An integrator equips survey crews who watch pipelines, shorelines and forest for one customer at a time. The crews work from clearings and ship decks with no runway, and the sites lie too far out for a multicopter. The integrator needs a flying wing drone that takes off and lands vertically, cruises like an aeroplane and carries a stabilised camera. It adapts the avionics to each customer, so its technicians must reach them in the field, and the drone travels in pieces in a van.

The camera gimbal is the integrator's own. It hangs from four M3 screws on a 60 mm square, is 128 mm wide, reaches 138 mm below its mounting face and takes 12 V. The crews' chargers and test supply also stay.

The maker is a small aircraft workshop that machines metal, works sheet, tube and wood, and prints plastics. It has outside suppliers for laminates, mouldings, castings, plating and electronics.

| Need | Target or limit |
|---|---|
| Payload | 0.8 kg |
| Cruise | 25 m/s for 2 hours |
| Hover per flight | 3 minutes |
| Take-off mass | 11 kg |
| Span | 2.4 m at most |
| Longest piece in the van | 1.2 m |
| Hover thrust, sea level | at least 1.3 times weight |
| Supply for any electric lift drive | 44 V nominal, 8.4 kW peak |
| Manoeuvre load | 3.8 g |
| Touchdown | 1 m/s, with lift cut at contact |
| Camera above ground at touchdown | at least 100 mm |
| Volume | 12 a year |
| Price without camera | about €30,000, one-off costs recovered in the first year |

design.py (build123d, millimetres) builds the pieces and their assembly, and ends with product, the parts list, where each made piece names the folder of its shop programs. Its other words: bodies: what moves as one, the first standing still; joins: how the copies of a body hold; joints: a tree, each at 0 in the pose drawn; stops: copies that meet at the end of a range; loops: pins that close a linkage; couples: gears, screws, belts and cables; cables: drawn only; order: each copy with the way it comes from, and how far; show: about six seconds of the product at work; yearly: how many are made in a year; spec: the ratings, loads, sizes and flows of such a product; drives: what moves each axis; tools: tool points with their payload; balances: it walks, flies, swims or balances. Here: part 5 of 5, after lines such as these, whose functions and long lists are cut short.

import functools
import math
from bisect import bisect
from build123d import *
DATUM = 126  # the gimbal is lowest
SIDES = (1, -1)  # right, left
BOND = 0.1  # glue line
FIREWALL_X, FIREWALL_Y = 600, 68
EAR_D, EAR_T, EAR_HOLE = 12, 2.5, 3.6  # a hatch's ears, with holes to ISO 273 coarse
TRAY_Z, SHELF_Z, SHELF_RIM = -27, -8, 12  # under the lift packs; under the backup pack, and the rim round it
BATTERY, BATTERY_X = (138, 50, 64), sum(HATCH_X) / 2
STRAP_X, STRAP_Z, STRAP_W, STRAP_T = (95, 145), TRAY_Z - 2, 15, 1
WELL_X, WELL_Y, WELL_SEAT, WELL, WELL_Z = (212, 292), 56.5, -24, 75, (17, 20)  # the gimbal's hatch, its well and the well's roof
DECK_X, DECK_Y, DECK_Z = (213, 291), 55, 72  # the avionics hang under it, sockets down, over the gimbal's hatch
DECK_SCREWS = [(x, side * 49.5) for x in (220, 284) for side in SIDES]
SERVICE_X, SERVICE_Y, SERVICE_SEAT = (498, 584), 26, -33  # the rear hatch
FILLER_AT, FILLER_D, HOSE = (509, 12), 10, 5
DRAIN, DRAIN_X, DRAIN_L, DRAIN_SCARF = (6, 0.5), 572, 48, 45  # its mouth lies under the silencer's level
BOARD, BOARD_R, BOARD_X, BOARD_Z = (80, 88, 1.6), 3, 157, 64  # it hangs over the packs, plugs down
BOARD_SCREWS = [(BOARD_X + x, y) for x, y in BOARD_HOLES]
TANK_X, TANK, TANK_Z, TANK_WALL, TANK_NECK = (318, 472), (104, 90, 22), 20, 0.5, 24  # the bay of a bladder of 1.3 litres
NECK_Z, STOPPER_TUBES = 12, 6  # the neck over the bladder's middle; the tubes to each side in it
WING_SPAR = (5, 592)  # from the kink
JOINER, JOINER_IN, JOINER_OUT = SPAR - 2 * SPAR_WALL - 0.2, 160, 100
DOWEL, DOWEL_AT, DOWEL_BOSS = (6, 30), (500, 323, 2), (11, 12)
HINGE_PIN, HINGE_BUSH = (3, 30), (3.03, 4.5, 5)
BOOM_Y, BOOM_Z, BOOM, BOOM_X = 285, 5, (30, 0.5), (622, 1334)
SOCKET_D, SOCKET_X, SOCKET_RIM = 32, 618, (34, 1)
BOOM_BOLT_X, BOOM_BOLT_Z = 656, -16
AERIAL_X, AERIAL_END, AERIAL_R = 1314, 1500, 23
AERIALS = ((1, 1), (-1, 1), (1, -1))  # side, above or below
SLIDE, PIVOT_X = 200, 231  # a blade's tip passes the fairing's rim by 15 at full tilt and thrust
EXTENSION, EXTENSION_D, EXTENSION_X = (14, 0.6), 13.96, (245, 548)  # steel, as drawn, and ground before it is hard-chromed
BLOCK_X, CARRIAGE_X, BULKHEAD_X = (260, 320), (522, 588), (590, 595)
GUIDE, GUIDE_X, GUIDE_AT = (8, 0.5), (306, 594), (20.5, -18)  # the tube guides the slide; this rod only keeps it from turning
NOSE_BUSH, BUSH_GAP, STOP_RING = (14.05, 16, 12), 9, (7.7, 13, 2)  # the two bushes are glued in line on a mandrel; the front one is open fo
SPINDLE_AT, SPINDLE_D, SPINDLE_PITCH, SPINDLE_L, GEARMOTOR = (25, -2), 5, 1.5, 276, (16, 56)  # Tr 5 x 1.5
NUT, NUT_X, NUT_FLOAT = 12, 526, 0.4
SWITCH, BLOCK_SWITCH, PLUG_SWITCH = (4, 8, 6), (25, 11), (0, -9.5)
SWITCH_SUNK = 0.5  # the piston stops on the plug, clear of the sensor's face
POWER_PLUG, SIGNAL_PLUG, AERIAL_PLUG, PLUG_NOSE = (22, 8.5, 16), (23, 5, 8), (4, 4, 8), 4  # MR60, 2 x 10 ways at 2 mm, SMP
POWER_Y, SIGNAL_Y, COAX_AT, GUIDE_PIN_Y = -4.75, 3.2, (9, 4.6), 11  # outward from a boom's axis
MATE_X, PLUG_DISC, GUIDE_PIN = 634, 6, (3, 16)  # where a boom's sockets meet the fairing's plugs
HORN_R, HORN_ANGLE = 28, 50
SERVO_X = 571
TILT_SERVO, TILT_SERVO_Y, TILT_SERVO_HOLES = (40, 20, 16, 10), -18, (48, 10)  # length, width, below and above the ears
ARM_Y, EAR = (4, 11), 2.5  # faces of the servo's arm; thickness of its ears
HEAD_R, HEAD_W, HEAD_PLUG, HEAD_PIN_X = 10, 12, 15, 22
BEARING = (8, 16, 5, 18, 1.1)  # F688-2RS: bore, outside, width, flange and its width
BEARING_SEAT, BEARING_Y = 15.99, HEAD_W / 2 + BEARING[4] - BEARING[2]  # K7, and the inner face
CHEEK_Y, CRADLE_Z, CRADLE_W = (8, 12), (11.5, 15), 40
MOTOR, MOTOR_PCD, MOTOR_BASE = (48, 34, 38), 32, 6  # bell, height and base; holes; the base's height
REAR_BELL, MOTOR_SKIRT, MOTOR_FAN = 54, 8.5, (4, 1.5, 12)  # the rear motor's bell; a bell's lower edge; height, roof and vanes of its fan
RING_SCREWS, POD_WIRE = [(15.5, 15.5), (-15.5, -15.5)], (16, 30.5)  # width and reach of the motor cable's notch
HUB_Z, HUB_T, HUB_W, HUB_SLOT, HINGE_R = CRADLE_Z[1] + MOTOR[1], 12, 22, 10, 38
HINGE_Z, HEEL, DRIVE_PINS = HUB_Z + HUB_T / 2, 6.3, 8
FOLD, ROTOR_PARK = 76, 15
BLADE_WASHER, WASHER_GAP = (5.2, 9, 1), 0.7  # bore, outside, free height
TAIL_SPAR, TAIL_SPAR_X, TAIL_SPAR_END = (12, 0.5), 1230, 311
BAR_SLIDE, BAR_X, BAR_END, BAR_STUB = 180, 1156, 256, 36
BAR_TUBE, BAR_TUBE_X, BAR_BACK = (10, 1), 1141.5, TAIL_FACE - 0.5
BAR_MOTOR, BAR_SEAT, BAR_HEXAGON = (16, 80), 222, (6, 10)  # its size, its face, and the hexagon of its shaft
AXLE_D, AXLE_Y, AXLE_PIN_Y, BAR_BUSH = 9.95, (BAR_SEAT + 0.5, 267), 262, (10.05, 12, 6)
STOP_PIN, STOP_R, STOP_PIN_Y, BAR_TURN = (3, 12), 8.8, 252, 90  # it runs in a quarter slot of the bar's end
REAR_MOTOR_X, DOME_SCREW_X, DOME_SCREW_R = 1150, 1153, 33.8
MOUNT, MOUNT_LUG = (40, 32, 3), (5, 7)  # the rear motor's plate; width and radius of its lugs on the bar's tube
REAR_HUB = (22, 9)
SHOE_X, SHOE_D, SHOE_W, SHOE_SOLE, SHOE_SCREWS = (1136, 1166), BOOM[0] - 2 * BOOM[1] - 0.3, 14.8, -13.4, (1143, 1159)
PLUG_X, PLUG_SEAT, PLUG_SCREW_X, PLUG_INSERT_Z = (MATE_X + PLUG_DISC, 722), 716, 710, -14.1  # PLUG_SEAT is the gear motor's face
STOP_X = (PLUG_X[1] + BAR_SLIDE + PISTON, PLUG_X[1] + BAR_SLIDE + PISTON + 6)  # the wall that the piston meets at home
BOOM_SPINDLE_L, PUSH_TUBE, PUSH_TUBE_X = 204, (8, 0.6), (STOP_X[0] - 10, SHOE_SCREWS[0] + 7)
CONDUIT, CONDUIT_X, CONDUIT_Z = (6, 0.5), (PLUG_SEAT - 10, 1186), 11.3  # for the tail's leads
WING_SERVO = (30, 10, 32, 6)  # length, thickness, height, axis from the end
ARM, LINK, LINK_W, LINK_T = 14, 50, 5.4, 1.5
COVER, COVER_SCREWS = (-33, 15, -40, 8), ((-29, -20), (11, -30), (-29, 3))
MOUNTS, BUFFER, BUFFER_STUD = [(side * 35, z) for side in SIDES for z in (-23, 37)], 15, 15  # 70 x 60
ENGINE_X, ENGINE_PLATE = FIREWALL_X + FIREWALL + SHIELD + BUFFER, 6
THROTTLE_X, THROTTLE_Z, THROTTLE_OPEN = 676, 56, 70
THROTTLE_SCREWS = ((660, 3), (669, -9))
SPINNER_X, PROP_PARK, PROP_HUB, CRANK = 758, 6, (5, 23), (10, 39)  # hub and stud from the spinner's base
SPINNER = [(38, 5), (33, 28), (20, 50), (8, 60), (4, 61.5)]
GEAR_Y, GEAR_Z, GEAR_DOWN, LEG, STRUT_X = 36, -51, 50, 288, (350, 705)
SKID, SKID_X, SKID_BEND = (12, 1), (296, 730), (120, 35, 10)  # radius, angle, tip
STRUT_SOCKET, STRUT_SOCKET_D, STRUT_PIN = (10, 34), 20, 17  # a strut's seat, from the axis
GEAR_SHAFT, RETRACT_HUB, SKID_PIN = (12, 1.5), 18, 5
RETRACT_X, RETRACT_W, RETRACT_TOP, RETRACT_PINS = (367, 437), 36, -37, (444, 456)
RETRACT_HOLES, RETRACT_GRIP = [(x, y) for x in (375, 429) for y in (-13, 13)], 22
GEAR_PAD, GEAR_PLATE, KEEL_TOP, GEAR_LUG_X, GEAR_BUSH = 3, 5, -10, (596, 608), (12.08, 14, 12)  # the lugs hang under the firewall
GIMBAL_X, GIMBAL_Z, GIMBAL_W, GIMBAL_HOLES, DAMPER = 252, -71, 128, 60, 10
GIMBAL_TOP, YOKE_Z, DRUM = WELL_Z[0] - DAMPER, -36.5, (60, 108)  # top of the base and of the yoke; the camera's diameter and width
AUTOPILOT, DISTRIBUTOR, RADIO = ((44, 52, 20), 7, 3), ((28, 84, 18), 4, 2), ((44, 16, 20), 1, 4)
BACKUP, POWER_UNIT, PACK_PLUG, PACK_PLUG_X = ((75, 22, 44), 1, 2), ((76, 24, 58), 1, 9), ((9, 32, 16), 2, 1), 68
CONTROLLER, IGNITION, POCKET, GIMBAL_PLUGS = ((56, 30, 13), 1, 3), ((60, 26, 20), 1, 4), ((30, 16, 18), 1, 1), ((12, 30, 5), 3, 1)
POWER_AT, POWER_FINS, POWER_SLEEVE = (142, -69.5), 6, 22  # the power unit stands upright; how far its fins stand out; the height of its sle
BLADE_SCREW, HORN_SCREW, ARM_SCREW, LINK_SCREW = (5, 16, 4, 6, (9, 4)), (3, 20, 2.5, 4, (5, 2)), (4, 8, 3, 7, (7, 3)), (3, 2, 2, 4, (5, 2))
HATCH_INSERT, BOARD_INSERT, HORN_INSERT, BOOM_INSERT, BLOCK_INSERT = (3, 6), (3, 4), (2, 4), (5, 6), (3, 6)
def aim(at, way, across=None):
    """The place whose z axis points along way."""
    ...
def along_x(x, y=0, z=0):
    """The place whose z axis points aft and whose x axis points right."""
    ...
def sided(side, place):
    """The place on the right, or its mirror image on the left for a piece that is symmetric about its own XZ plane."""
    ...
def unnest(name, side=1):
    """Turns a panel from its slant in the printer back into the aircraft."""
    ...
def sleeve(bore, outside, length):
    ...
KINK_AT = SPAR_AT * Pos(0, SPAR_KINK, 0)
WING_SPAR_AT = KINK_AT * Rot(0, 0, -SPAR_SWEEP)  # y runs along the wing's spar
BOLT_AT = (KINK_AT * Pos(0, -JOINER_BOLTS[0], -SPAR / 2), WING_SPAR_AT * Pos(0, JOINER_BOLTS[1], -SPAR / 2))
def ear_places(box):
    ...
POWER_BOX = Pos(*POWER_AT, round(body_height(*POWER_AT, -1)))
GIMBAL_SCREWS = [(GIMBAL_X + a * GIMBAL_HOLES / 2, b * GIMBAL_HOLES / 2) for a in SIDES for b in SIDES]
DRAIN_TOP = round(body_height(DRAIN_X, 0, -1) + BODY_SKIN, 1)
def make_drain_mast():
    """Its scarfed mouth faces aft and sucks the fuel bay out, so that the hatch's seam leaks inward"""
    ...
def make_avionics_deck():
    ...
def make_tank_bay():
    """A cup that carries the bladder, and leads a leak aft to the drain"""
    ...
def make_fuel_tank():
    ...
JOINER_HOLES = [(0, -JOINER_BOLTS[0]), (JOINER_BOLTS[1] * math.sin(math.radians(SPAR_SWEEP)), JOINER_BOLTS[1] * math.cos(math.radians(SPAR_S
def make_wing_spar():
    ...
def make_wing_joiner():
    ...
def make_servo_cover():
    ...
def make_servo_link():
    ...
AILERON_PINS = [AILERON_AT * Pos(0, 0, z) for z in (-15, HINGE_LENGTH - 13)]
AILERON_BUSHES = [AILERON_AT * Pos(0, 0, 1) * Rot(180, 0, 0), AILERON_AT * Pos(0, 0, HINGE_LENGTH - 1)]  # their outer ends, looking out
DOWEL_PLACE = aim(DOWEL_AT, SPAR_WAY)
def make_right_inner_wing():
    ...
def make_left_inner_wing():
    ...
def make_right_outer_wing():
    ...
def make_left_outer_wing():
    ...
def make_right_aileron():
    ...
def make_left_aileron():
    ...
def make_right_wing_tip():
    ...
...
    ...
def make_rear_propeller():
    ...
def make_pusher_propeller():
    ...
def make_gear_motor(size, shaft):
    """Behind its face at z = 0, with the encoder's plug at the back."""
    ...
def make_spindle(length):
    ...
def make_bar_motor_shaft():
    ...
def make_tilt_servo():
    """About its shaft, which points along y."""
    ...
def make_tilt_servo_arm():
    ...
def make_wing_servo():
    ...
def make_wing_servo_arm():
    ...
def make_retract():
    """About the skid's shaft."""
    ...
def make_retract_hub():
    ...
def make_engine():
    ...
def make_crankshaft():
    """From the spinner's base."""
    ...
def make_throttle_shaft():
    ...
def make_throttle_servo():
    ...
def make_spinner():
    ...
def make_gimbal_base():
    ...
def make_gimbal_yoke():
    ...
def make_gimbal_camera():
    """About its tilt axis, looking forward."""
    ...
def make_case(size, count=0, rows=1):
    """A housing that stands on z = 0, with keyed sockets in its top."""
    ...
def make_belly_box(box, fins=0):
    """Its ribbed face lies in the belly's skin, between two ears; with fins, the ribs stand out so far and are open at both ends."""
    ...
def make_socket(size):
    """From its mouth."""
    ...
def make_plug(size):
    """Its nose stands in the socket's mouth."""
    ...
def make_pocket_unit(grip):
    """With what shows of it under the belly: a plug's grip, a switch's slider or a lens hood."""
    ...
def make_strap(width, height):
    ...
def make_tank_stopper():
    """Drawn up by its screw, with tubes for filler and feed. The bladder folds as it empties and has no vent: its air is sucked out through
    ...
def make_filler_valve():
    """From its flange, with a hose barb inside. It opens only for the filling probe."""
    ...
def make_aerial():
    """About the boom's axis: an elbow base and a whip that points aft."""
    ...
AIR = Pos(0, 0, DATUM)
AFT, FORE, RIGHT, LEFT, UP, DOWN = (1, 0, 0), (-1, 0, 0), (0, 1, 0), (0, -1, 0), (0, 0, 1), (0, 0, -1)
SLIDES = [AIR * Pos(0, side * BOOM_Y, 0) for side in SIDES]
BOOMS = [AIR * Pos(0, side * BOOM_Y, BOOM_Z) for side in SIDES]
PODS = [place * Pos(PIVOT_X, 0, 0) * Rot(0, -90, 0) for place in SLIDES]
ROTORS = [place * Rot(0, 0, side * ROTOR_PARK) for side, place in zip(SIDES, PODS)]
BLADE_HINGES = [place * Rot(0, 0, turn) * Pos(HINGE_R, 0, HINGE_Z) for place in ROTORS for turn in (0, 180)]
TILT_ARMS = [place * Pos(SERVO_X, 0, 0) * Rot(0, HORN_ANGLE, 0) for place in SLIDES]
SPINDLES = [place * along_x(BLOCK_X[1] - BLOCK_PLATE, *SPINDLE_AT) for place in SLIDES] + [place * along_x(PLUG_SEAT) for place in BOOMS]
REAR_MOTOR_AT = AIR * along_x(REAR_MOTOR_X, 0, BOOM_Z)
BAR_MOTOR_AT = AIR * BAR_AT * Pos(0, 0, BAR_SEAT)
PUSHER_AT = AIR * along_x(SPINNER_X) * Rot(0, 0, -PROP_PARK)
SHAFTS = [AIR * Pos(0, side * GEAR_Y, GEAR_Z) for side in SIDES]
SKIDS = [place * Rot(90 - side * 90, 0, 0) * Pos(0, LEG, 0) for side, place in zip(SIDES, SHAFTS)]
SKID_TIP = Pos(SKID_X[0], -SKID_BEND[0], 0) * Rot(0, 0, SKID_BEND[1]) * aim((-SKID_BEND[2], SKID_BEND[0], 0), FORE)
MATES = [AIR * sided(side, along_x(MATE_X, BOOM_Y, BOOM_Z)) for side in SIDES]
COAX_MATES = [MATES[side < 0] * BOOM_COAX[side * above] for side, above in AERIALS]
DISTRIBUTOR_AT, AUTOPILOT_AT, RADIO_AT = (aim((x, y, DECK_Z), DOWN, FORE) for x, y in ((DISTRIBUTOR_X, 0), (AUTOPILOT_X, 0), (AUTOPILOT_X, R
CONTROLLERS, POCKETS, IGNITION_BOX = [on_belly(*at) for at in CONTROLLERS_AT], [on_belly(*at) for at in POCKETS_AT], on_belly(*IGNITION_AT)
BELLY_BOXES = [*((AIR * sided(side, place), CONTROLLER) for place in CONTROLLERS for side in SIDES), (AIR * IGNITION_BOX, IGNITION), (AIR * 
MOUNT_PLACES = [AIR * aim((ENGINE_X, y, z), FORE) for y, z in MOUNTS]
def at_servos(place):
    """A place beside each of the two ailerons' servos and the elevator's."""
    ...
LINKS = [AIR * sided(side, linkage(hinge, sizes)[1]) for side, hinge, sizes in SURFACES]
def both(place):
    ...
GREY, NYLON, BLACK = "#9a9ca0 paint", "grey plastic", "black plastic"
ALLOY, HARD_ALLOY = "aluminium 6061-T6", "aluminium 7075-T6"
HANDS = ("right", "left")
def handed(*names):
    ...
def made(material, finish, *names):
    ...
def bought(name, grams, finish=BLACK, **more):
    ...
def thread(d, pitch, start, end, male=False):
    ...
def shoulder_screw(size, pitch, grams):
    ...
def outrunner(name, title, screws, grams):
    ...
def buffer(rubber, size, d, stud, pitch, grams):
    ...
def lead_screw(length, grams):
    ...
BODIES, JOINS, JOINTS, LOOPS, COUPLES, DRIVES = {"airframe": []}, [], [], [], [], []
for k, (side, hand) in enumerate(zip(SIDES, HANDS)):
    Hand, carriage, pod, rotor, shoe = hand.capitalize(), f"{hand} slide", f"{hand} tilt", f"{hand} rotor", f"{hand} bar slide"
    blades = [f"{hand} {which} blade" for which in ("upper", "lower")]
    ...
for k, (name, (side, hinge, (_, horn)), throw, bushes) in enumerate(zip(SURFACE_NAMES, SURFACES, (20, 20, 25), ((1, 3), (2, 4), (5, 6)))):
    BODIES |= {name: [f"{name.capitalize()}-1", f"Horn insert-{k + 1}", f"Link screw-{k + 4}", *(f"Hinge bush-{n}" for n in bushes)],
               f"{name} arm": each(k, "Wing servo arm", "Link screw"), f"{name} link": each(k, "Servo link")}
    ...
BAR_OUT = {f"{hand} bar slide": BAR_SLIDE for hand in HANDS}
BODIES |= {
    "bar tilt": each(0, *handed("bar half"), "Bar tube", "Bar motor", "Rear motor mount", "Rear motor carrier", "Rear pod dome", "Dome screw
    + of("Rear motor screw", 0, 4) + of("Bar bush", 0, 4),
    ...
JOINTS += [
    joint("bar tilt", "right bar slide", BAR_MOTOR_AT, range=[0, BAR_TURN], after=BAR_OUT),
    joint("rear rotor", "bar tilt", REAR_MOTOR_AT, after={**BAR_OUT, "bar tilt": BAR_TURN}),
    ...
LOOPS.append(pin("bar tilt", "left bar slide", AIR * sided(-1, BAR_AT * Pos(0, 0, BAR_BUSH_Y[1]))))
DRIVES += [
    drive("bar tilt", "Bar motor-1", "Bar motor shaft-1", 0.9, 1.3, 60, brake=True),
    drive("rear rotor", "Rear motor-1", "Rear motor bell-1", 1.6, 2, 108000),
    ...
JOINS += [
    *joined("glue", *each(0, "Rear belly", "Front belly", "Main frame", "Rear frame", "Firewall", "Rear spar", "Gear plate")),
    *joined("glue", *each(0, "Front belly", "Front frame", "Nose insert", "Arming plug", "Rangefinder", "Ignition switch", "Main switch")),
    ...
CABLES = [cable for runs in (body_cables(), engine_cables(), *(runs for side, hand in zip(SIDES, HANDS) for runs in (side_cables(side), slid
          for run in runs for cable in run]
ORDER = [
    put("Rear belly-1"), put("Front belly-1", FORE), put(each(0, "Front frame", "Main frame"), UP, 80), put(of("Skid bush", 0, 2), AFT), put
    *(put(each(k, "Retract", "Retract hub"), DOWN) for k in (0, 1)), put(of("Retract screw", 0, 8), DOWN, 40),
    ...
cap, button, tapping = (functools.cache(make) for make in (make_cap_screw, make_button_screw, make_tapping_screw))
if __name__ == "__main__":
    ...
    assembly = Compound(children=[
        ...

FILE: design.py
        AIR * POWER_BOX * make_belly_box(POWER_UNIT, POWER_FINS),  # Power unit-1
        *[AIR * Pos(x, 0, STRAP_Z) * make_strap(2 * BATTERY[1], TRAY_Z + BATTERY[2] - STRAP_Z) for x in STRAP_X],  # Battery strap
        both(POCKETS[0])[0] * make_pocket_unit((24, 10, 6)),  # Arming plug-1
        both(POCKETS[0])[1] * make_pocket_unit((22, 11, 1)),  # Rangefinder-1
        both(POCKETS[1])[0] * make_pocket_unit((8, 6, 3)),  # Main switch-1
        both(POCKETS[1])[1] * make_pocket_unit((8, 6, 3)),  # Ignition switch-1
        *[place * make_belly_box(box) for place, box in BELLY_BOXES[:2]],  # Front controller
        *[place * make_belly_box(box) for place, box in BELLY_BOXES[2:4]],  # Rear controller
        AIR * IGNITION_BOX * make_belly_box(IGNITION),  # Ignition box-1
        *[place * aim((x, y, 0), DOWN) * tapping(2.2, 6.5) for place, box in BELLY_BOXES for x, y in ear_places(box)],  # Controller screw
        AIR * Pos(0, 0, DECK_Z) * make_avionics_deck(),  # Avionics deck-1
        *[AIR * aim((x, y, DECK_Z), DOWN) * tapping(2.9, 9.5) for x, y in DECK_SCREWS],  # Deck screw
        AIR * AUTOPILOT_AT * make_case(*AUTOPILOT),  # Autopilot-1
        AIR * DISTRIBUTOR_AT * make_case(*DISTRIBUTOR),  # Power distributor-1
        both(RADIO_AT)[0] * make_case(*RADIO),  # Command radio-1
        both(RADIO_AT)[1] * make_case(*RADIO),  # Video radio-1
        AIR * Pos(BOARD_X, 0, BOARD_Z) * Rot(180, 0, 0) * make_mechanism_board(),  # Mechanism board-1
        *[AIR * aim((x, y, BOARD_Z), DOWN) * make_insert(*BOARD_INSERT) for x, y in BOARD_SCREWS],  # Board insert
        *[AIR * aim((x, y, BOARD_Z - BOARD[2]), DOWN) * button(3, 6) for x, y in BOARD_SCREWS],  # Board screw
        AIR * Pos(*FILLER_AT, SERVICE_SEAT - EAR_T) * make_filler_valve(),  # Filler valve-1
        AIR * aim((DRAIN_X, 0, DRAIN_TOP), DOWN, AFT) * make_drain_mast(),  # Drain mast-1
        AIR * along_x(TANK_X[0], 0, TANK_Z) * make_tank_bay(),  # Tank bay-1
        AIR * along_x(TANK_X[0], 0, TANK_Z) * make_fuel_tank(),  # Fuel tank-1
        AIR * along_x(TANK_X[1] + 10, 0, TANK_Z + NECK_Z) * make_tank_stopper(),  # Tank stopper-1

        AIR * Pos(GIMBAL_X, 0, 0) * make_gimbal_base(),  # Gimbal base-1
        AIR * Pos(GIMBAL_X, 0, 0) * make_gimbal_yoke(),  # Gimbal yoke-1
        AIR * Pos(GIMBAL_X, 0, GIMBAL_Z) * make_gimbal_camera(),  # Gimbal camera-1
        *[AIR * aim((x, y, WELL_Z[0]), DOWN) * make_rubber_buffer(DAMPER, 3, 3) for x, y in GIMBAL_SCREWS],  # Gimbal damper
        *[AIR * Pos(x, y, WELL_Z[1]) * button(3, 6) for x, y in GIMBAL_SCREWS],  # Damper screw

        AIR * make_engine(),  # Engine-1
        *[place * make_rubber_buffer(BUFFER, 5, BUFFER_STUD) for place in MOUNT_PLACES],  # Engine mount
        *[place * Pos(0, 0, ENGINE_X - FIREWALL_X) * sleeve(5.3, 10, 1) for place in MOUNT_PLACES],  # Engine washer
        *[place * Pos(0, 0, ENGINE_X - FIREWALL_X + 1) * make_lock_nut(5, 8, 4.7, 1.5) for place in MOUNT_PLACES],  # Engine nut
        *[place * aim((0, 0, -ENGINE_PLATE), DOWN) * cap(5, 12) for place in MOUNT_PLACES],  # Engine screw

        AIR * Pos(0, 0, THROTTLE_Z) * make_throttle_shaft(),  # Throttle shaft-1
        AIR * Pos(0, 0, THROTTLE_Z) * make_throttle_servo(),  # Throttle servo-1
        *[AIR * Pos(x, y, THROTTLE_Z + 6) * cap(2.5, 16) for x, y in THROTTLE_SCREWS],  # Throttle screw
        AIR * along_x(THROTTLE_X - 4.9, 0, THROTTLE_Z) * make_dowel(4, 9.9),  # Throttle servo spline-1
        PUSHER_AT * make_crankshaft(),  # Crankshaft-1
        PUSHER_AT * sleeve(CRANK[0] + 0.05, 2 * SPINNER[0][0], PROP_HUB[0]),  # Spinner plate-1
        PUSHER_AT * Pos(0, 0, PROP_HUB[0]) * make_pusher_propeller(),  # Pusher propeller-1
        PUSHER_AT * Pos(0, 0, PROP_HUB[1]) * sleeve(10.5, 20, 2),  # Propeller washer-1
        PUSHER_AT * Pos(0, 0, PROP_HUB[1] + 2) * make_lock_nut(CRANK[0], 16, 8.4, 3),  # Propeller nut-1
        PUSHER_AT * make_spinner(),  # Spinner-1
        PUSHER_AT * Pos(0, 0, 53) * cap(4, 25),  # Spinner screw-1

        AIR * Pos(0, 0, RETRACT_TOP + GEAR_PAD) * make_gear_plate(),  # Gear plate-1
        *[place * make_retract() for place in SHAFTS],  # Retract
        *[place * make_retract_hub() for place in SHAFTS],  # Retract hub
        *[AIR * aim((x, y, RETRACT_TOP - RETRACT_GRIP), DOWN) * cap(4, 30) for x, y in GEAR_SCREWS],  # Retract screw
        *[place * along_x(GEAR_LUG_X[0]) * sleeve(*GEAR_BUSH) for place in SHAFTS],  # Skid bush
        *[place * along_x(SHAFT_X[0]) * make_skid_shaft() for place in SHAFTS],  # Skid shaft
        *[place * aim((x, 0, 0), (0, side, 0), AFT) * make_strut_socket() for side, place in zip(SIDES, SHAFTS) for x in STRUT_X],  # Strut socket
        *[place * aim((x, side * STRUT_END, 0), (0, -side, 0), AFT) * make_strut_foot() for side, place in zip(SIDES, SHAFTS) for x in STRUT_X],  # Strut foot
        *[place * aim((STRUT_X[0], 0, 0), AFT, (0, side, 0)) * make_front_strut() for side, place in zip(SIDES, SHAFTS)],  # Front strut
        *[place * aim((STRUT_X[1], 0, 0), AFT, (0, side, 0)) * make_rear_strut() for side, place in zip(SIDES, SHAFTS)],  # Rear strut
        *[place * make_skid() for place in SKIDS],  # Skid
        *[place * end * make_skid_plug() for place in SKIDS for end in (SKID_TIP, along_x(SKID_X[1]))],  # Skid plug
        *[place * Pos(x, y, 0) * make_spring_pin(SKID_PIN, RETRACT_HUB) for side, place in zip(SIDES, SHAFTS) for x, y in (*((x, side * STRUT_PIN) for x in STRUT_X), *((x, 0) for x in SHAFT_PINS))],  # Skid pin

        AIR * unnest("fairing") * make_right_fairing(),  # Right fairing-1
        AIR * unnest("fairing", -1) * make_left_fairing(),  # Left fairing-1
        *[place * make_slide_block() for place in SLIDES],  # Slide block
        *[place * at * Pos(0, 0, -BOND) * make_insert(*BLOCK_INSERT) for place in SLIDES for at in BLOCK_SCREWS],  # Block insert
        *[place * at * Pos(0, 0, BLOCK_SEAT) * button(3, 8) for place in SLIDES for at in BLOCK_SCREWS],  # Block screw
        *[place * along_x(BLOCK_X[0]) * make_open_bush() for place in SLIDES],  # Open bush
        *[place * along_x(BLOCK_X[1] - NOSE_BUSH[2]) * sleeve(*NOSE_BUSH) for place in SLIDES],  # Nose bush
        *[place * at * make_socket(POWER_PLUG) for places, at in ((SLIDES, SLIDE_POWER_AT), (MATES, BOOM_POWER)) for place in places],  # Loom socket
        *[place * at * make_socket(SIGNAL_PLUG) for places, at in ((SLIDES, SLIDE_SIGNAL_AT), (MATES, BOOM_SIGNAL)) for place in places],  # Signal socket
        *[place * along_x(GUIDE_X[0], *GUIDE_AT) * make_guide_rod() for place in SLIDES],  # Guide rod
        *[place * along_x(x, *GUIDE_AT) * sleeve(*STOP_RING) for place in SLIDES for x in (BLOCK_X[1], CARRIAGE_X[1])],  # Stop ring
        *[place * make_slide_bulkhead() for place in SLIDES],  # Slide bulkhead
        *[place * along_x(x, *BLOCK_SWITCH) * make_case((*SWITCH[1:], SWITCH[0])) for place in SLIDES for x in (BLOCK_X[1] - SWITCH[0], BULKHEAD_X[0])],  # Slide switch
        *[place * make_gear_motor(GEARMOTOR, SPINDLE_D) for place in SPINDLES],  # Slide motor
        *[place * make_spindle(SPINDLE_L) for place in SPINDLES[:2]],  # Spindle
        *[place * make_carriage() for place in SLIDES],  # Carriage
        *[place * at * make_slide_nut() for places, at in ((SLIDES, along_x(NUT_X, *SPINDLE_AT)), (BOOMS, along_x(PISTON_X + 2))) for place in places],  # Slide nut
        *[place * along_x(EXTENSION_X[0]) * make_extension_tube() for place in SLIDES],  # Extension tube
        *[place * Pos(SERVO_X, 0, 0) * make_tilt_servo() for place in SLIDES],  # Tilt servo
        *[place * aim((x, TILT_SERVO_Y, z), LEFT) * tapping(2.9, 9.5) for place in SLIDES for x, z in SERVO_SCREWS],  # Tilt servo screw
        *[place * make_tilt_servo_arm() for place in TILT_ARMS],  # Tilt servo arm
        *[place * aim((HORN_R, ARM_Y[0] - ARM_SCREW[1], 0), LEFT) * make_shoulder_screw(ARM_SCREW) for place in TILT_ARMS],  # Arm screw
        *[place * along_x(PIVOT_X - HORN_PIN[1], 0, HORN_PIN[0]) * make_pushrod() for place in SLIDES],  # Pushrod
        *[place * Pos(PIVOT_X, 0, 0) * make_tilt_head() for place in SLIDES],  # Tilt head
        *[place * Pos(PIVOT_X + HEAD_PIN_X, 0, 0) * make_spring_pin(3, EXTENSION[0]) for place in SLIDES],  # Head pin
        *[place * aim((0, side * BEARING_Y, 0), (0, side, 0)) * make_bearing_outer_ring() for place in PODS for side in SIDES],  # Tilt bearing
        *[place * aim((0, side * BEARING_Y, 0), (0, side, 0)) * make_bearing_inner_ring() for place in PODS for side in SIDES],  # Tilt bearing inner ring
        *[place * aim((0, side * (BEARING_Y + BEARING[2]), 0), (0, side, 0)) * make_bearing_spacer() for place in PODS for side in SIDES],  # Bearing spacer
        *[place * aim((0, -CHEEK_Y[1], 0), RIGHT) * make_tilt_shaft() for place in PODS],  # Tilt shaft
        *[place * aim((0, CHEEK_Y[1] + 0.1, 0), RIGHT, UP) * make_shaft_clip() for place in PODS],  # Shaft clip
        *[place * make_motor_cradle() for place in PODS],  # Motor cradle
        *[place * aim((HORN_PIN[0], -CHEEK_Y[1], HORN_PIN[1]), LEFT) * make_shoulder_screw(HORN_SCREW) for place in PODS],  # Horn screw
        *[place * make_pod_ring() for place in PODS],  # Pod ring
        *[place * Pos(x, y, CRADLE_Z[1] + 1.5) * cap(2.5, 5) for place in PODS for x, y in RING_SCREWS],  # Ring screw
        *[place * Pos(0, 0, CRADLE_Z[1]) * make_motor_stator(MOTOR[0], MOTOR_SCREWS) for place in PODS],  # Front motor
        *[place * aim((x, y, CRADLE_Z[0]), DOWN) * make_motor_screw() for place in PODS for x, y in MOTOR_SCREWS],  # Front motor screw
        *[place * Pos(0, 0, CRADLE_Z[1]) * make_motor_bell(MOTOR[0]) for place in ROTORS],  # Front motor bell
        *[place * Pos(0, 0, HINGE_Z) * make_rotor_hub() for place in ROTORS],  # Rotor hub
        *[place * make_spinner_dome() for place in ROTORS],  # Spinner dome
        *[place * Pos(0, 0, HUB_Z + HUB_T) * cap(5, 20) for place in ROTORS],  # Hub screw
        *[place * Rot(0, FOLD, 0) * make_folding_blade(1) for place in BLADE_HINGES[:2]],  # Right blade
        *[place * Rot(0, FOLD, 0) * make_folding_blade(-1) for place in BLADE_HINGES[2:]],  # Left blade
        *[place * aim((0, HUB_W / 2, 0), RIGHT) * make_shoulder_screw(BLADE_SCREW) for place in BLADE_HINGES],  # Blade screw
        *[place * aim((0, HUB_SLOT / 2 - BLADE_WASHER[2], 0), RIGHT) * make_blade_washer() for place in BLADE_HINGES],  # Blade washer

        *[place * Rot(turn, 0, 0) * make_wing_joiner() for place, turn in zip(both(KINK_AT), (0, 180))],  # Wing joiner
        *[place * cap(5, 12) for bolt in BOLT_AT for place in both(bolt * Rot(180, 0, 0))],  # Wing bolt
        AIR * unnest("inner wing") * make_right_inner_wing(),  # Right inner wing-1
        AIR * unnest("inner wing", -1) * make_left_inner_wing(),  # Left inner wing-1
        AIR * unnest("outer wing") * make_right_outer_wing(),  # Right outer wing-1
        AIR * unnest("outer wing", -1) * make_left_outer_wing(),  # Left outer wing-1
        *[place * Rot(0, 0, turn) * make_wing_spar() for place, turn in zip(both(WING_SPAR_AT * Pos(0, WING_SPAR[0], 0)), (0, 180))],  # Wing spar
        *[place * make_dowel(*DOWEL) for place in both(DOWEL_PLACE * Pos(0, 0, 2))],  # Wing dowel
        AIR * make_right_aileron(),  # Right aileron-1
        AIR * make_left_aileron(),  # Left aileron-1
        *[place * make_dowel(*HINGE_PIN) for pin in (*AILERON_PINS, ELEVATOR_PIN) for place in both(pin)],  # Hinge pin
        *[place * Pos(0, 0, -HINGE_BUSH[2]) * sleeve(*HINGE_BUSH) for bush in (*AILERON_BUSHES, ELEVATOR_BUSH) for place in both(bush)],  # Hinge bush
        AIR * make_right_wing_tip(),  # Right wing tip-1
        AIR * make_left_wing_tip(),  # Left wing tip-1
        AIR * make_right_winglet(),  # Right winglet-1
        AIR * make_left_winglet(),  # Left winglet-1
        *[place * make_wing_servo() for place in at_servos(Pos())],  # Wing servo
        *[place * make_wing_servo_arm() for place in at_servos(Rot(0, 0, 90))],  # Wing servo arm
        *[place * make_servo_cover() for place in at_servos(Pos(0, WING_SERVO[1] / 2 + BOND + 0.5, 0))],  # Servo cover
        *[place * tapping(2.2, 6.5) for x, z in COVER_SCREWS for place in at_servos(aim((x, WING_SERVO[1] / 2 + BOND + 1, z), RIGHT))],  # Cover screw
        *[place * make_servo_link() for place in LINKS],  # Servo link
        *[place * Pos(x, 0, LINK_SCREW[1] - 0.2) * make_shoulder_screw(LINK_SCREW) for x in (0, LINK) for place in LINKS],  # Link screw
        *[place * Pos(LINK, 0, -0.2) * make_insert(*HORN_INSERT) for place in LINKS],  # Horn insert

        *[place * along_x(SOCKET_X) * make_boom_socket() for place in BOOMS],  # Boom socket
        *[place * make_plug_carrier() for place in MATES],  # Plug carrier
        *[place * Pos(GUIDE_PIN_Y, 0, -PLUG_DISC) * make_dowel(*GUIDE_PIN) for place in MATES],  # Guide pin
        *[place * BOOM_POWER * make_plug(POWER_PLUG) for place in MATES],  # Loom plug
        *[place * BOOM_SIGNAL * make_plug(SIGNAL_PLUG) for place in MATES],  # Signal plug
        *[place * make_plug(AERIAL_PLUG) for place in COAX_MATES],  # Aerial plug
        *[place * make_socket_carrier() for place in MATES],  # Socket carrier
        *[place * make_socket(AERIAL_PLUG) for place in COAX_MATES],  # Aerial socket
        *[place * make_boom() for place in BOOMS],  # Boom
        *[place * aim((BOOM_BOLT_X, 0, BOOM_BOLT_Z), DOWN) * button(5, 12) for place in SLIDES],  # Boom screw
        *[place * aim((BOOM_BOLT_X, 0, PLUG_INSERT_Z), DOWN) * make_insert(*BOOM_INSERT) for place in BOOMS],  # Boom insert
        *[place * along_x(BOOM_X[1]) * make_boom_cap() for place in BOOMS],  # Boom cap
        BOOMS[0] * unnest("motor plug") * make_right_motor_plug(),  # Right motor plug-1
        BOOMS[1] * unnest("motor plug", -1) * make_left_motor_plug(),  # Left motor plug-1
        *[place * aim((PLUG_SCREW_X, 0, -BOOM[0] / 2), DOWN) * tapping(2.2, 6.5) for place in BOOMS],  # Plug screw
        *[place * along_x(x, *PLUG_SWITCH) * make_case((*SWITCH[1:], SWITCH[0])) for place in BOOMS for x in (PLUG_X[1] - SWITCH[0] - SWITCH_SUNK, STOP_X[0] + SWITCH_SUNK)],  # Boom switch
        *[place * make_spindle(BOOM_SPINDLE_L) for place in SPINDLES[2:]],  # Boom spindle
        *[place * make_piston() for place in BOOMS],  # Piston
        *[place * along_x(PUSH_TUBE_X[0]) * make_push_tube() for place in BOOMS],  # Push tube
        *[place * along_x(CONDUIT_X[0], 0, CONDUIT_Z) * make_conduit() for place in BOOMS],  # Conduit
        *[place * along_x(SHOE_X[0]) * make_boom_shoe() for place in BOOMS],  # Boom shoe
        *[AIR * Pos(AERIAL_X, side * BOOM_Y, BOOM_Z) * Rot(90 - above * 90, 0, 0) * make_aerial() for side, above in AERIALS],  # Aerial

        AIR * make_right_bar_bracket(),  # Right bar bracket-1
        AIR * make_left_bar_bracket(),  # Left bar bracket-1
        *[AIR * aim((x, side * BOOM_Y, FOOT_Z), DOWN) * button(3, 25) for side in SIDES for x in SHOE_SCREWS],  # Bracket screw
        *[place * make_bar_axle() for place in both(BAR_AT * Pos(0, 0, AXLE_Y[0]))],  # Bar axle
        *[place * make_spring_pin(3, 18) for place in both(Pos(BAR_X, AXLE_PIN_Y, BOOM_Z))],  # Axle pin
        *[place * make_dowel(*STOP_PIN) for place in both(STOP_PIN_AT)],  # Stop pin
        *[AIR * sided(side, BAR_AT * Pos(0, 0, y)) * sleeve(*BAR_BUSH) for side in SIDES for y in BAR_BUSH_Y],  # Bar bush
        AIR * make_right_bar_half(),  # Right bar half-1
        AIR * make_left_bar_half(),  # Left bar half-1
        AIR * aim((BAR_TUBE_X, -BAR_TUBE_END, BOOM_Z), RIGHT) * make_bar_tube(),  # Bar tube-1
        BAR_MOTOR_AT * make_gear_motor(BAR_MOTOR, 5),  # Bar motor-1
        BAR_MOTOR_AT * make_bar_motor_shaft(),  # Bar motor shaft-1
        AIR * make_rear_motor_carrier(),  # Rear motor carrier-1
        AIR * make_rear_pod_dome(),  # Rear pod dome-1
        AIR * aim((DOME_SCREW_X, 0, BOOM_Z - DOME_SCREW_R), DOWN) * tapping(2.2, 6.5),  # Dome screw-1
        REAR_MOTOR_AT * make_rear_motor_mount(),  # Rear motor mount-1
        REAR_MOTOR_AT * make_motor_stator(REAR_BELL, REAR_SCREWS),  # Rear motor-1
        *[REAR_MOTOR_AT * aim((x, y, -MOUNT[2]), DOWN) * cap(3, 8) for x, y in REAR_SCREWS],  # Rear motor screw
        REAR_MOTOR_AT * make_motor_bell(REAR_BELL),  # Rear motor bell-1
        REAR_MOTOR_AT * Pos(0, 0, MOTOR[1]) * make_rear_propeller(),  # Rear propeller-1
        REAR_MOTOR_AT * Pos(0, 0, MOTOR[1] + REAR_HUB[1]) * cap(5, 16),  # Rear propeller screw-1

        AIR * make_right_tailplane(),  # Right tailplane-1
        AIR * make_left_tailplane(),  # Left tailplane-1
        AIR * unnest("elevator") * make_elevator(),  # Elevator-1
        AIR * aim((TAIL_SPAR_X, -TAIL_SPAR_END, BOOM_Z), RIGHT) * make_tail_spar(),  # Tail spar-1
        AIR * make_right_fin_root(),  # Right fin root-1
        AIR * make_left_fin_root(),  # Left fin root-1
        AIR * make_right_fin(),  # Right fin-1
        AIR * make_left_fin(),  # Left fin-1
    ])

ENGINE = "two-stroke flat twin petrol motor 35 cc, 2.4 kW, reverse rotation, with silencer, carburettor, Hall crank pickup and 300 W starter-generator"
GIMBAL = "camera gimbal 12 V 15 W with a brushless motor on each of two axes, zoom, wide-angle and thermal cameras, slip ring, serial control and video out"
SLIDE_MOTOR = "gear motor 16 mm 12 V 2 A, 1600 rpm, 0.1 N m, with encoder and Tr 5 x 1.5 lead screw to length"
BAR_GEARMOTOR = "planetary gear motor 16 mm 12 V 1 A, 10 rpm, 0.9 N m, with power-off brake, absolute encoder at the output and 6 mm hexagon shaft"
RETRACT = "worm retract unit 12 V 0.75 A, 2 N m, with 12 mm hollow shaft relieved between its ends, steel down lock for 100 N m, servo input and end switches"
SERVOS = {"Tilt": "low-profile brushless servo 40 x 20, 8 V, 4 N m at stall", "Wing": "thin wing servo 30 x 10, 8 V, 1.1 N m at stall", "Throttle": "micro servo 8 V, 0.15 N m at stall"}
TILT_BEARING, SPINNER_SET = "flanged ball bearing F688-2RS, 8 x 16 x 5", "spinner 76 mm with back plate"
LIFT_CONTROLLER = "field-oriented brushless motor controller 60 V 60 A with CAN bus, encoder input, position hold, capacitors and heat sink"

product = {
    "name": "Hybrid tilt-rotor flying wing",
    "yearly": 12,
    "balances": True,
    "pieces": {
        **made("PA12", GREY, "Front belly", "Rear belly", "Battery hatch", "Gimbal hatch", "Service hatch", "Nose insert", "Pod ring", "Spinner dome", "Boom cap", "Rear motor carrier", "Rear pod dome",
               "Elevator", "Servo cover", *handed("front shell", "rear shell", "fairing", "inner wing", "outer wing", "aileron", "wing tip", "winglet", "bar bracket", "bar half", "tailplane", "fin root", "fin")),
        **made("PA12", NYLON, "Slide block", "Slide bulkhead", "Carriage", "Piston", "Tank bay", "Plug carrier", "Socket carrier", *handed("motor plug")),
        **made("plywood", "plywood", "Front frame", "Main frame", "Rear frame", "Firewall", "Avionics deck"),
        **made("acrylic", "clear", "Nose window"),
        **made("FR4", "green plastic", "Mechanism board"),
        **made(ALLOY, "aluminium", "Rear spar", "Wing spar", "Guide rod", "Drain mast", "Pushrod", "Push tube", "Conduit", "Tilt head", "Bearing spacer", "Boom socket", "Servo link"),
        **made(HARD_ALLOY, "aluminium", "Main spar", "Tail spar", "Bar tube", "Bar axle", "Gear plate", "Skid shaft", "Strut socket"), **made(HARD_ALLOY, GREY, "Boom", "Front strut", "Rear strut"),
        **made("aluminium 5052-H32", "aluminium", "Heat shield"),
        **made(ALLOY, GREY, "Strut foot", "Skid"),
        **made("alloy steel 42CrMo4", "chrome", "Extension tube"),
        **made("stainless steel 303", "stainless steel", "Tilt shaft"),
        "Wing joiner": {**made(HARD_ALLOY, "aluminium", "Wing joiner")["Wing joiner"], "threads": [thread(5, 0.8, (x, y, -JOINER / 2), (x, y, JOINER / 2)) for x, y in JOINER_HOLES]},
        **made(ALLOY, "aluminium", "Motor cradle", "Rotor hub", "Rear motor mount"),
        **made("acetal (POM)", BLACK, "Slide nut", "Boom shoe"),

        "Engine": bought(ENGINE, 1380, "aluminium", threads=[thread(2.5, 0.45, (x, y, THROTTLE_Z - 6), (x, y, THROTTLE_Z - 9)) for x, y in THROTTLE_SCREWS]),
        "Crankshaft": bought(ENGINE, 190, "steel", threads=[thread(CRANK[0], 1.5, (0, 0, 18), (0, 0, CRANK[1]), True), thread(4, 0.7, (0, 0, CRANK[1]), (0, 0, CRANK[1] - 12))]),
        "Throttle shaft": bought(ENGINE, 5, "brass"),
        "Throttle servo": bought(SERVOS["Throttle"], 11), "Throttle servo spline": bought(SERVOS["Throttle"], 1, "steel"), "Throttle screw": {"bought": "ISO4762 M2.5x16"},
        "Engine mount": buffer("silicone", BUFFER, 5, BUFFER_STUD, 0.8, 10), "Engine screw": {"bought": "ISO4762 M5x12"},
        "Engine washer": {"bought": "ISO7089 M5"}, "Engine nut": {"bought": "ISO7040 M5"},
        "Pusher propeller": bought("two-blade carbon pusher propeller 18 x 10", 70, NYLON),
        "Spinner plate": bought(SPINNER_SET, 25, "aluminium"), "Spinner": bought(SPINNER_SET, 18, NYLON),
        "Propeller washer": {"bought": "ISO7089 M10"}, "Propeller nut": {"bought": "ISO7040 M10"}, "Spinner screw": {"bought": "ISO4762 M4x25"},
        "Fuel tank": bought("welded petrol bladder 1.3 l with 24 mm neck, leak-tested", 50, "black rubber", material="TPU"),
        "Tank stopper": bought("expanding tank stopper 24 mm with two tubes and felt clunk filter", 13, "black rubber", material="rubber FKM"),
        "Hose grommet": bought("petrol-proof grommet for a 5 mm hose in an 8 mm hole, 6 mm wall", 0.6, "black rubber", material="rubber FKM"),
        "Filler valve": bought("self-sealing petrol filler valve 10 mm", 5, "aluminium"),
        "Ignition box": bought("twin capacitor-discharge ignition 12 V 1 A with Hall trigger input and screened plug leads", 110, "aluminium"),
        "Power unit": bought("power management unit 300 W with finned heat sink: starter inverter and rectifier, 12S balancing charger, fused 12 V 20 A, 12 V 2 A ignition, two 8 V 10 A and two 5 V 3 A rails", 265, "aluminium"),
        "Ignition switch": bought("locking slide switch 12 V 5 A, two poles", 8, "red plastic"), "Main switch": bought("locking slide switch 30 V 30 A, two poles", 12),
        "Lift battery": bought("lithium polymer pack 6S 22.2 V 7 Ah 45C with balance lead and thermistor", 1010, "blue plastic"),
        "Backup battery": bought("lithium-ion pack of two 21700 cells, 7.2 V 4.2 Ah, with protection board, thermistor and 25 A fuse", 155, "blue plastic"),
        "Battery strap": bought("hook-and-loop battery strap 15 x 400", 5, "black fabric", material="fabric"),
        "Backup strap": bought("hook-and-loop strap 15 x 200", 2.5, "black fabric", material="fabric"),
        "Arming plug": bought("arming socket with anti-spark loop plug 250 A", 33, "yellow plastic"),
        "Power distributor": bought("power distributor 60 V 250 A with main fuse, four 70 A branch fuses and current sensor", 73),
        "Autopilot": bought("autopilot 5 V 3 W with three inertial sensors, two barometers, servo rail and a second supply input for two cells", 75, "orange plastic"),
        "Command radio": bought("command radio 868 MHz 5 V 1 A, two aerial ports", 25), "Video radio": bought("video transmitter 2.4 GHz 12 V 0.7 A", 30),
        "Aerial": bought("whip aerial 190 mm on elbow base", 9, NYLON),
        "Satellite puck": bought("satellite receiver with compass 5 V, on post", 25, NYLON),
        "Rangefinder": bought("laser rangefinder 5 V 0.3 W", 10), "Nose camera": bought("pilot's camera 19 x 19, 5 V", 8),
        "Airspeed sensor": bought("airspeed sensor 5 V with flush pitot port", 6),
        "Loom socket": bought("keyed three-pole socket MR60, 60 A", 4, "yellow plastic"), "Loom plug": bought("keyed three-pole plug MR60, 60 A", 4, "yellow plastic"),
        "Signal socket": bought("keyed signal socket, 2 x 10 ways at 2 mm, 3 A", 1), "Signal plug": bought("keyed signal plug, 2 x 10 ways at 2 mm, 3 A", 1),
        "Aerial socket": bought("push-on coaxial socket SMP", 0.5, "brass"), "Aerial plug": bought("push-on coaxial plug SMP", 0.5, "brass"), "Guide pin": {"bought": "ISO2338 3x16"},
        "Gimbal base": bought(GIMBAL, 170, NYLON, threads=[thread(3, 0.5, (x - GIMBAL_X, y, GIMBAL_TOP), (x - GIMBAL_X, y, GIMBAL_TOP - 4)) for x, y in GIMBAL_SCREWS]),
        "Gimbal yoke": bought(GIMBAL, 130, NYLON), "Gimbal camera": bought(GIMBAL, 450, NYLON),
        "Gimbal damper": buffer("chloroprene", DAMPER, 3, 3, 0.5, 3), "Damper screw": {"bought": "ISO7380 M3x6"},
        "Board insert": {"bought": "INSERT M3x4"}, "Board screw": {"bought": "ISO7380 M3x6"},
        "Hatch insert": {"bought": "INSERT M3x6"}, "Hatch screw": {"bought": "ISO7380 M3x8"}, "Horn insert": {"bought": "INSERT M2x4"}, "Boom insert": {"bought": "INSERT M5x6"},
        "Block insert": {"bought": "INSERT M3x6"}, "Block screw": {"bought": "ISO7380 M3x8"},

        **outrunner("Front motor", "brushless outrunner motor 4220, 44 V 2 kW, 420 KV, with built-in fan and absolute encoder", MOTOR_SCREWS, 220),
        **outrunner("Rear motor", "brushless outrunner motor 4820, 44 V 3.7 kW, 520 KV, with built-in fan, two three-phase windings and absolute encoder", REAR_SCREWS, 275),
        **dict.fromkeys(("Front controller", "Rear controller"), bought(LIFT_CONTROLLER, 65, "aluminium")),
        "Right blade": bought("carbon folding blade 12 x 7, right-hand", 9, NYLON), "Left blade": bought("carbon folding blade 12 x 7, left-hand", 9, NYLON),
        "Blade washer": bought("curved spring washer 5.2 x 9 x 0.2, 1 high", 0.1, "steel", material="spring steel", flexible=True),
        "Rear propeller": bought("two-blade carbon racing pusher propeller 11 x 8", 18, NYLON),
        "Blade screw": shoulder_screw(BLADE_SCREW, 0.7, 5), "Horn screw": shoulder_screw(HORN_SCREW, 0.45, 1.5),
        "Arm screw": shoulder_screw(ARM_SCREW, 0.5, 1.9), "Link screw": shoulder_screw(LINK_SCREW, 0.4, 0.5),
        "Hub screw": {"bought": "ISO4762 M5x20"}, "Rear propeller screw": {"bought": "ISO4762 M5x16"}, "Ring screw": {"bought": "ISO4762 M2.5x5"},
        "Front motor screw": {"bought": "ISO10642 M3x8"}, "Rear motor screw": {"bought": "ISO4762 M3x8"},
        "Tilt bearing": bought(TILT_BEARING, 3, "steel"), "Tilt bearing inner ring": bought(TILT_BEARING, 1.3, "steel"), "Shaft clip": {"bought": "DIN6799 6"},
        "Head pin": bought("slotted spring pin ISO 8752 3 x 14", 0.5, "steel"), "Axle pin": bought("slotted spring pin ISO 8752 3 x 18", 0.6, "steel"),
        "Skid pin": bought("slotted spring pin ISO 8752 5 x 18", 1.7, "steel"), "Stop pin": {"bought": "ISO2338 3x12"},
        "Tilt servo": bought(SERVOS["Tilt"], 55), "Tilt servo arm": bought(SERVOS["Tilt"], 8, "aluminium", threads=[thread(3, 0.5, (HORN_R, ARM_Y[0], 0), (HORN_R, ARM_Y[1], 0))]),
        "Wing servo": bought(SERVOS["Wing"], 26), "Wing servo arm": bought(SERVOS["Wing"], 1, "aluminium", threads=[thread(2, 0.4, (ARM, 0, 1), (ARM, 0, -3))]),

        "Slide motor": bought(SLIDE_MOTOR, 48, "steel"), "Spindle": lead_screw(SPINDLE_L, 31), "Boom spindle": lead_screw(BOOM_SPINDLE_L, 23),
        "Bar motor": bought(BAR_GEARMOTOR, 72, "steel"), "Bar motor shaft": bought(BAR_GEARMOTOR, 3, "steel"),
        **dict.fromkeys(("Slide switch", "Boom switch"), bought("optical end switch 5 to 24 V, open collector", 0.5)),
        "Hinge bush": bought("polymer plain bush 3 x 4.5 x 5", 0.1, NYLON), "Bar bush": bought("polymer plain bush 10 x 12 x 6", 0.3, NYLON),
        "Nose bush": bought("polymer plain bush 14 x 16 x 12", 0.8, NYLON), "Open bush": bought("open polymer plain bush 14 x 16 x 12", 0.6, NYLON),
        "Skid bush": bought("polymer plain bush 12 x 14 x 12", 0.7, NYLON),
        "Skid plug": bought("domed plug for 12 x 1 tube", 1, NYLON),
        "Stop ring": bought("rubber stop ring for an 8 mm rod, 7.7 x 13 x 2", 0.2, "black rubber", material="rubber NBR"),
        "Retract": bought(RETRACT, 148), "Retract hub": bought(RETRACT, 42, "aluminium"),
        "Retract screw": {"bought": "ISO4762 M4x30"}, "Bracket screw": {"bought": "ISO7380 M3x25"}, "Wing bolt": {"bought": "ISO4762 M5x12"},
        "Wing dowel": {"bought": "ISO2338 6x30"}, "Hinge pin": {"bought": "ISO2338 3x30"}, "Boom screw": {"bought": "ISO7380 M5x12"},
        **dict.fromkeys(("Deck screw", "Tilt servo screw"), {"bought": "TAPPING 2.9x9.5"}),
        **dict.fromkeys(("Cover screw", "Plug screw", "Dome screw", "Controller screw"), {"bought": "TAPPING 2.2x6.5"}),
    },
    "bodies": BODIES,
    "joins": JOINS,  # screws in metal go in with medium threadlocker
    "joints": JOINTS,
    "stops": [{"joint": "bar tilt", "at": at, "between": ["Right bar half-1", "Stop pin-1"]} for at in (0, BAR_TURN)],
    "loops": LOOPS,
    "couples": COUPLES,
    "drives": DRIVES,  # the lift motors' ratings are short-time ones, for the three minutes that the packs last in hover
    "tools": [{"on": "Gimbal base-1", "at": [GIMBAL_X, 0, DATUM + GIMBAL_Z], "payload_kg": 0.8}],
    # Lift rail: two 6S packs in series, 44 V (50.4 V full), 105 A in hover and 220 A peak, on twisted 8 mm2 pairs to the distributor with its
    #   250 A main fuse. The arming plug in the belly opens it, and so cuts all lift drives. Balance leads and thermistors go to the power unit.
    #   Four 60 V 60 A controllers, each behind a 70 A fuse on a short 4 mm2 pair, share the autopilot's bus (grey 2.5): one for each front motor
    #   (58 A peak), and one for each of the rear motor's two windings (55 A peak). From each, three phases of 2.5 mm2 and a screened bundle run
    #   as a loom to a slide or boom, and on from there as a flat cable. The bundle serves the motor's encoder, but in the right boom the bar's
    #   motor with its brake and encoder. The phases pass an MR60, each aerial an SMP, and all else a socket of 20 ways (17 in the right boom).
    # Power unit: fed by the starter-generator (300 W, black 5), which it also turns to start the engine, or by the lift packs, which it charges in
    #   cruise (red 4, fused, on the packs' side of the arming plug). Its fins stand in the airstream and run 32 K over it at 30 W of loss; a
    #   thermistor holds the charging back above 70 C. Between the lift rotors' start and stop it holds the stopped pusher level. Its rails:
    #   12 V 2 A, fused, through the ignition switch to the ignition box, which the crank's pickup times (grey 2.5), and its two plug leads. The
    #   switch stops the engine and locks out the starter by hand; in flight the autopilot opens this outlet.
    #   12 V 20 A to the mechanism board (13 A with everything at full load), with a fuse for each branch: five drivers that limit the four slide
    #   motors to 2.9 A and the bar's motor to 1.5 A, the bar's brake, which closes without power, inputs for five encoders and eight end
    #   switches (grey 4 and 3 to the sockets, 2.5 and 1.5 beyond), the retracts (orange), video radio and gimbal.
    #   Two 8 V 10 A rails to the autopilot's servo rail (grey 5): tilt, aileron, elevator and throttle servos (orange).
    #   Two 5 V 3 A rails to the autopilot, command radio, satellite puck, rangefinder, airspeed sensor and nose camera. Aerial leads are brown.
    # Backup pack: 7.2 V, 25 A fuse, through the main switch straight to the autopilot's second input (red 4), so that autopilot, command radio and
    #   servos outlive the power unit and glide it down. The power unit charges it (grey 2.5), and the switch's second pole wakes that unit (grey 2).
    #   With plug and both switches open, nothing is live.
    "cables": CABLES,
    "order": ORDER,
    "show": [
        {"move": {"pusher": -720, "throttle": 60, "right aileron": 20, "left aileron": -20, "elevator": -25, "gimbal pan": 40, "gimbal tilt": -60}, "seconds": 1},
        {"move": {"pusher": -1440, "throttle": 0, "right aileron": 0, "left aileron": 0, "elevator": 0, "right slide": SLIDE, "left slide": SLIDE, **BAR_OUT}, "seconds": 1.5},
        {"move": {"right rotor": 360, "left rotor": -360, "bar tilt": BAR_TURN, "right skid": 15, "left skid": 15,
                  **{f"{hand} {which} blade": FOLD for hand in HANDS for which in ("upper", "lower")}}, "seconds": 0.8},
        {"move": {"right tilt": 90, "left tilt": 90, "right skid": GEAR_DOWN, "left skid": GEAR_DOWN, "right rotor": 1080, "left rotor": -1080, "rear rotor": 720, "gimbal pan": -40}, "seconds": 1.2},
        {"move": {"right rotor": 2880, "left rotor": -2880, "rear rotor": 2880, "gimbal pan": 0, "gimbal tilt": 0}, "seconds": 2, "steady": True},
    ],
    # It balances 464 aft of the nose dry and 460 with fuel, against a neutral point at 477: a static margin of 3 to 4% of the mean chord.
    # In hover it balances at 438, between rotors at 31 and 976.
    # With fuel it weighs 143 N, and hovers on 2 x 41 N at 11,650 rpm and 61 N at 14,750 rpm. Full thrust is 2 x 61 N at 14,100 rpm and 92 N at
    # 17,850 rpm, which the 39 V of packs at their nominal charge still reach: 1.5 times its weight, trimmed, and 1.3 at 1000 m on a warm day.
    "spec": {"grams": 11000, "size": [None, 2120, None], "volts": 44, "watts": 8400, "hot": {"Engine-1": 180}},
}
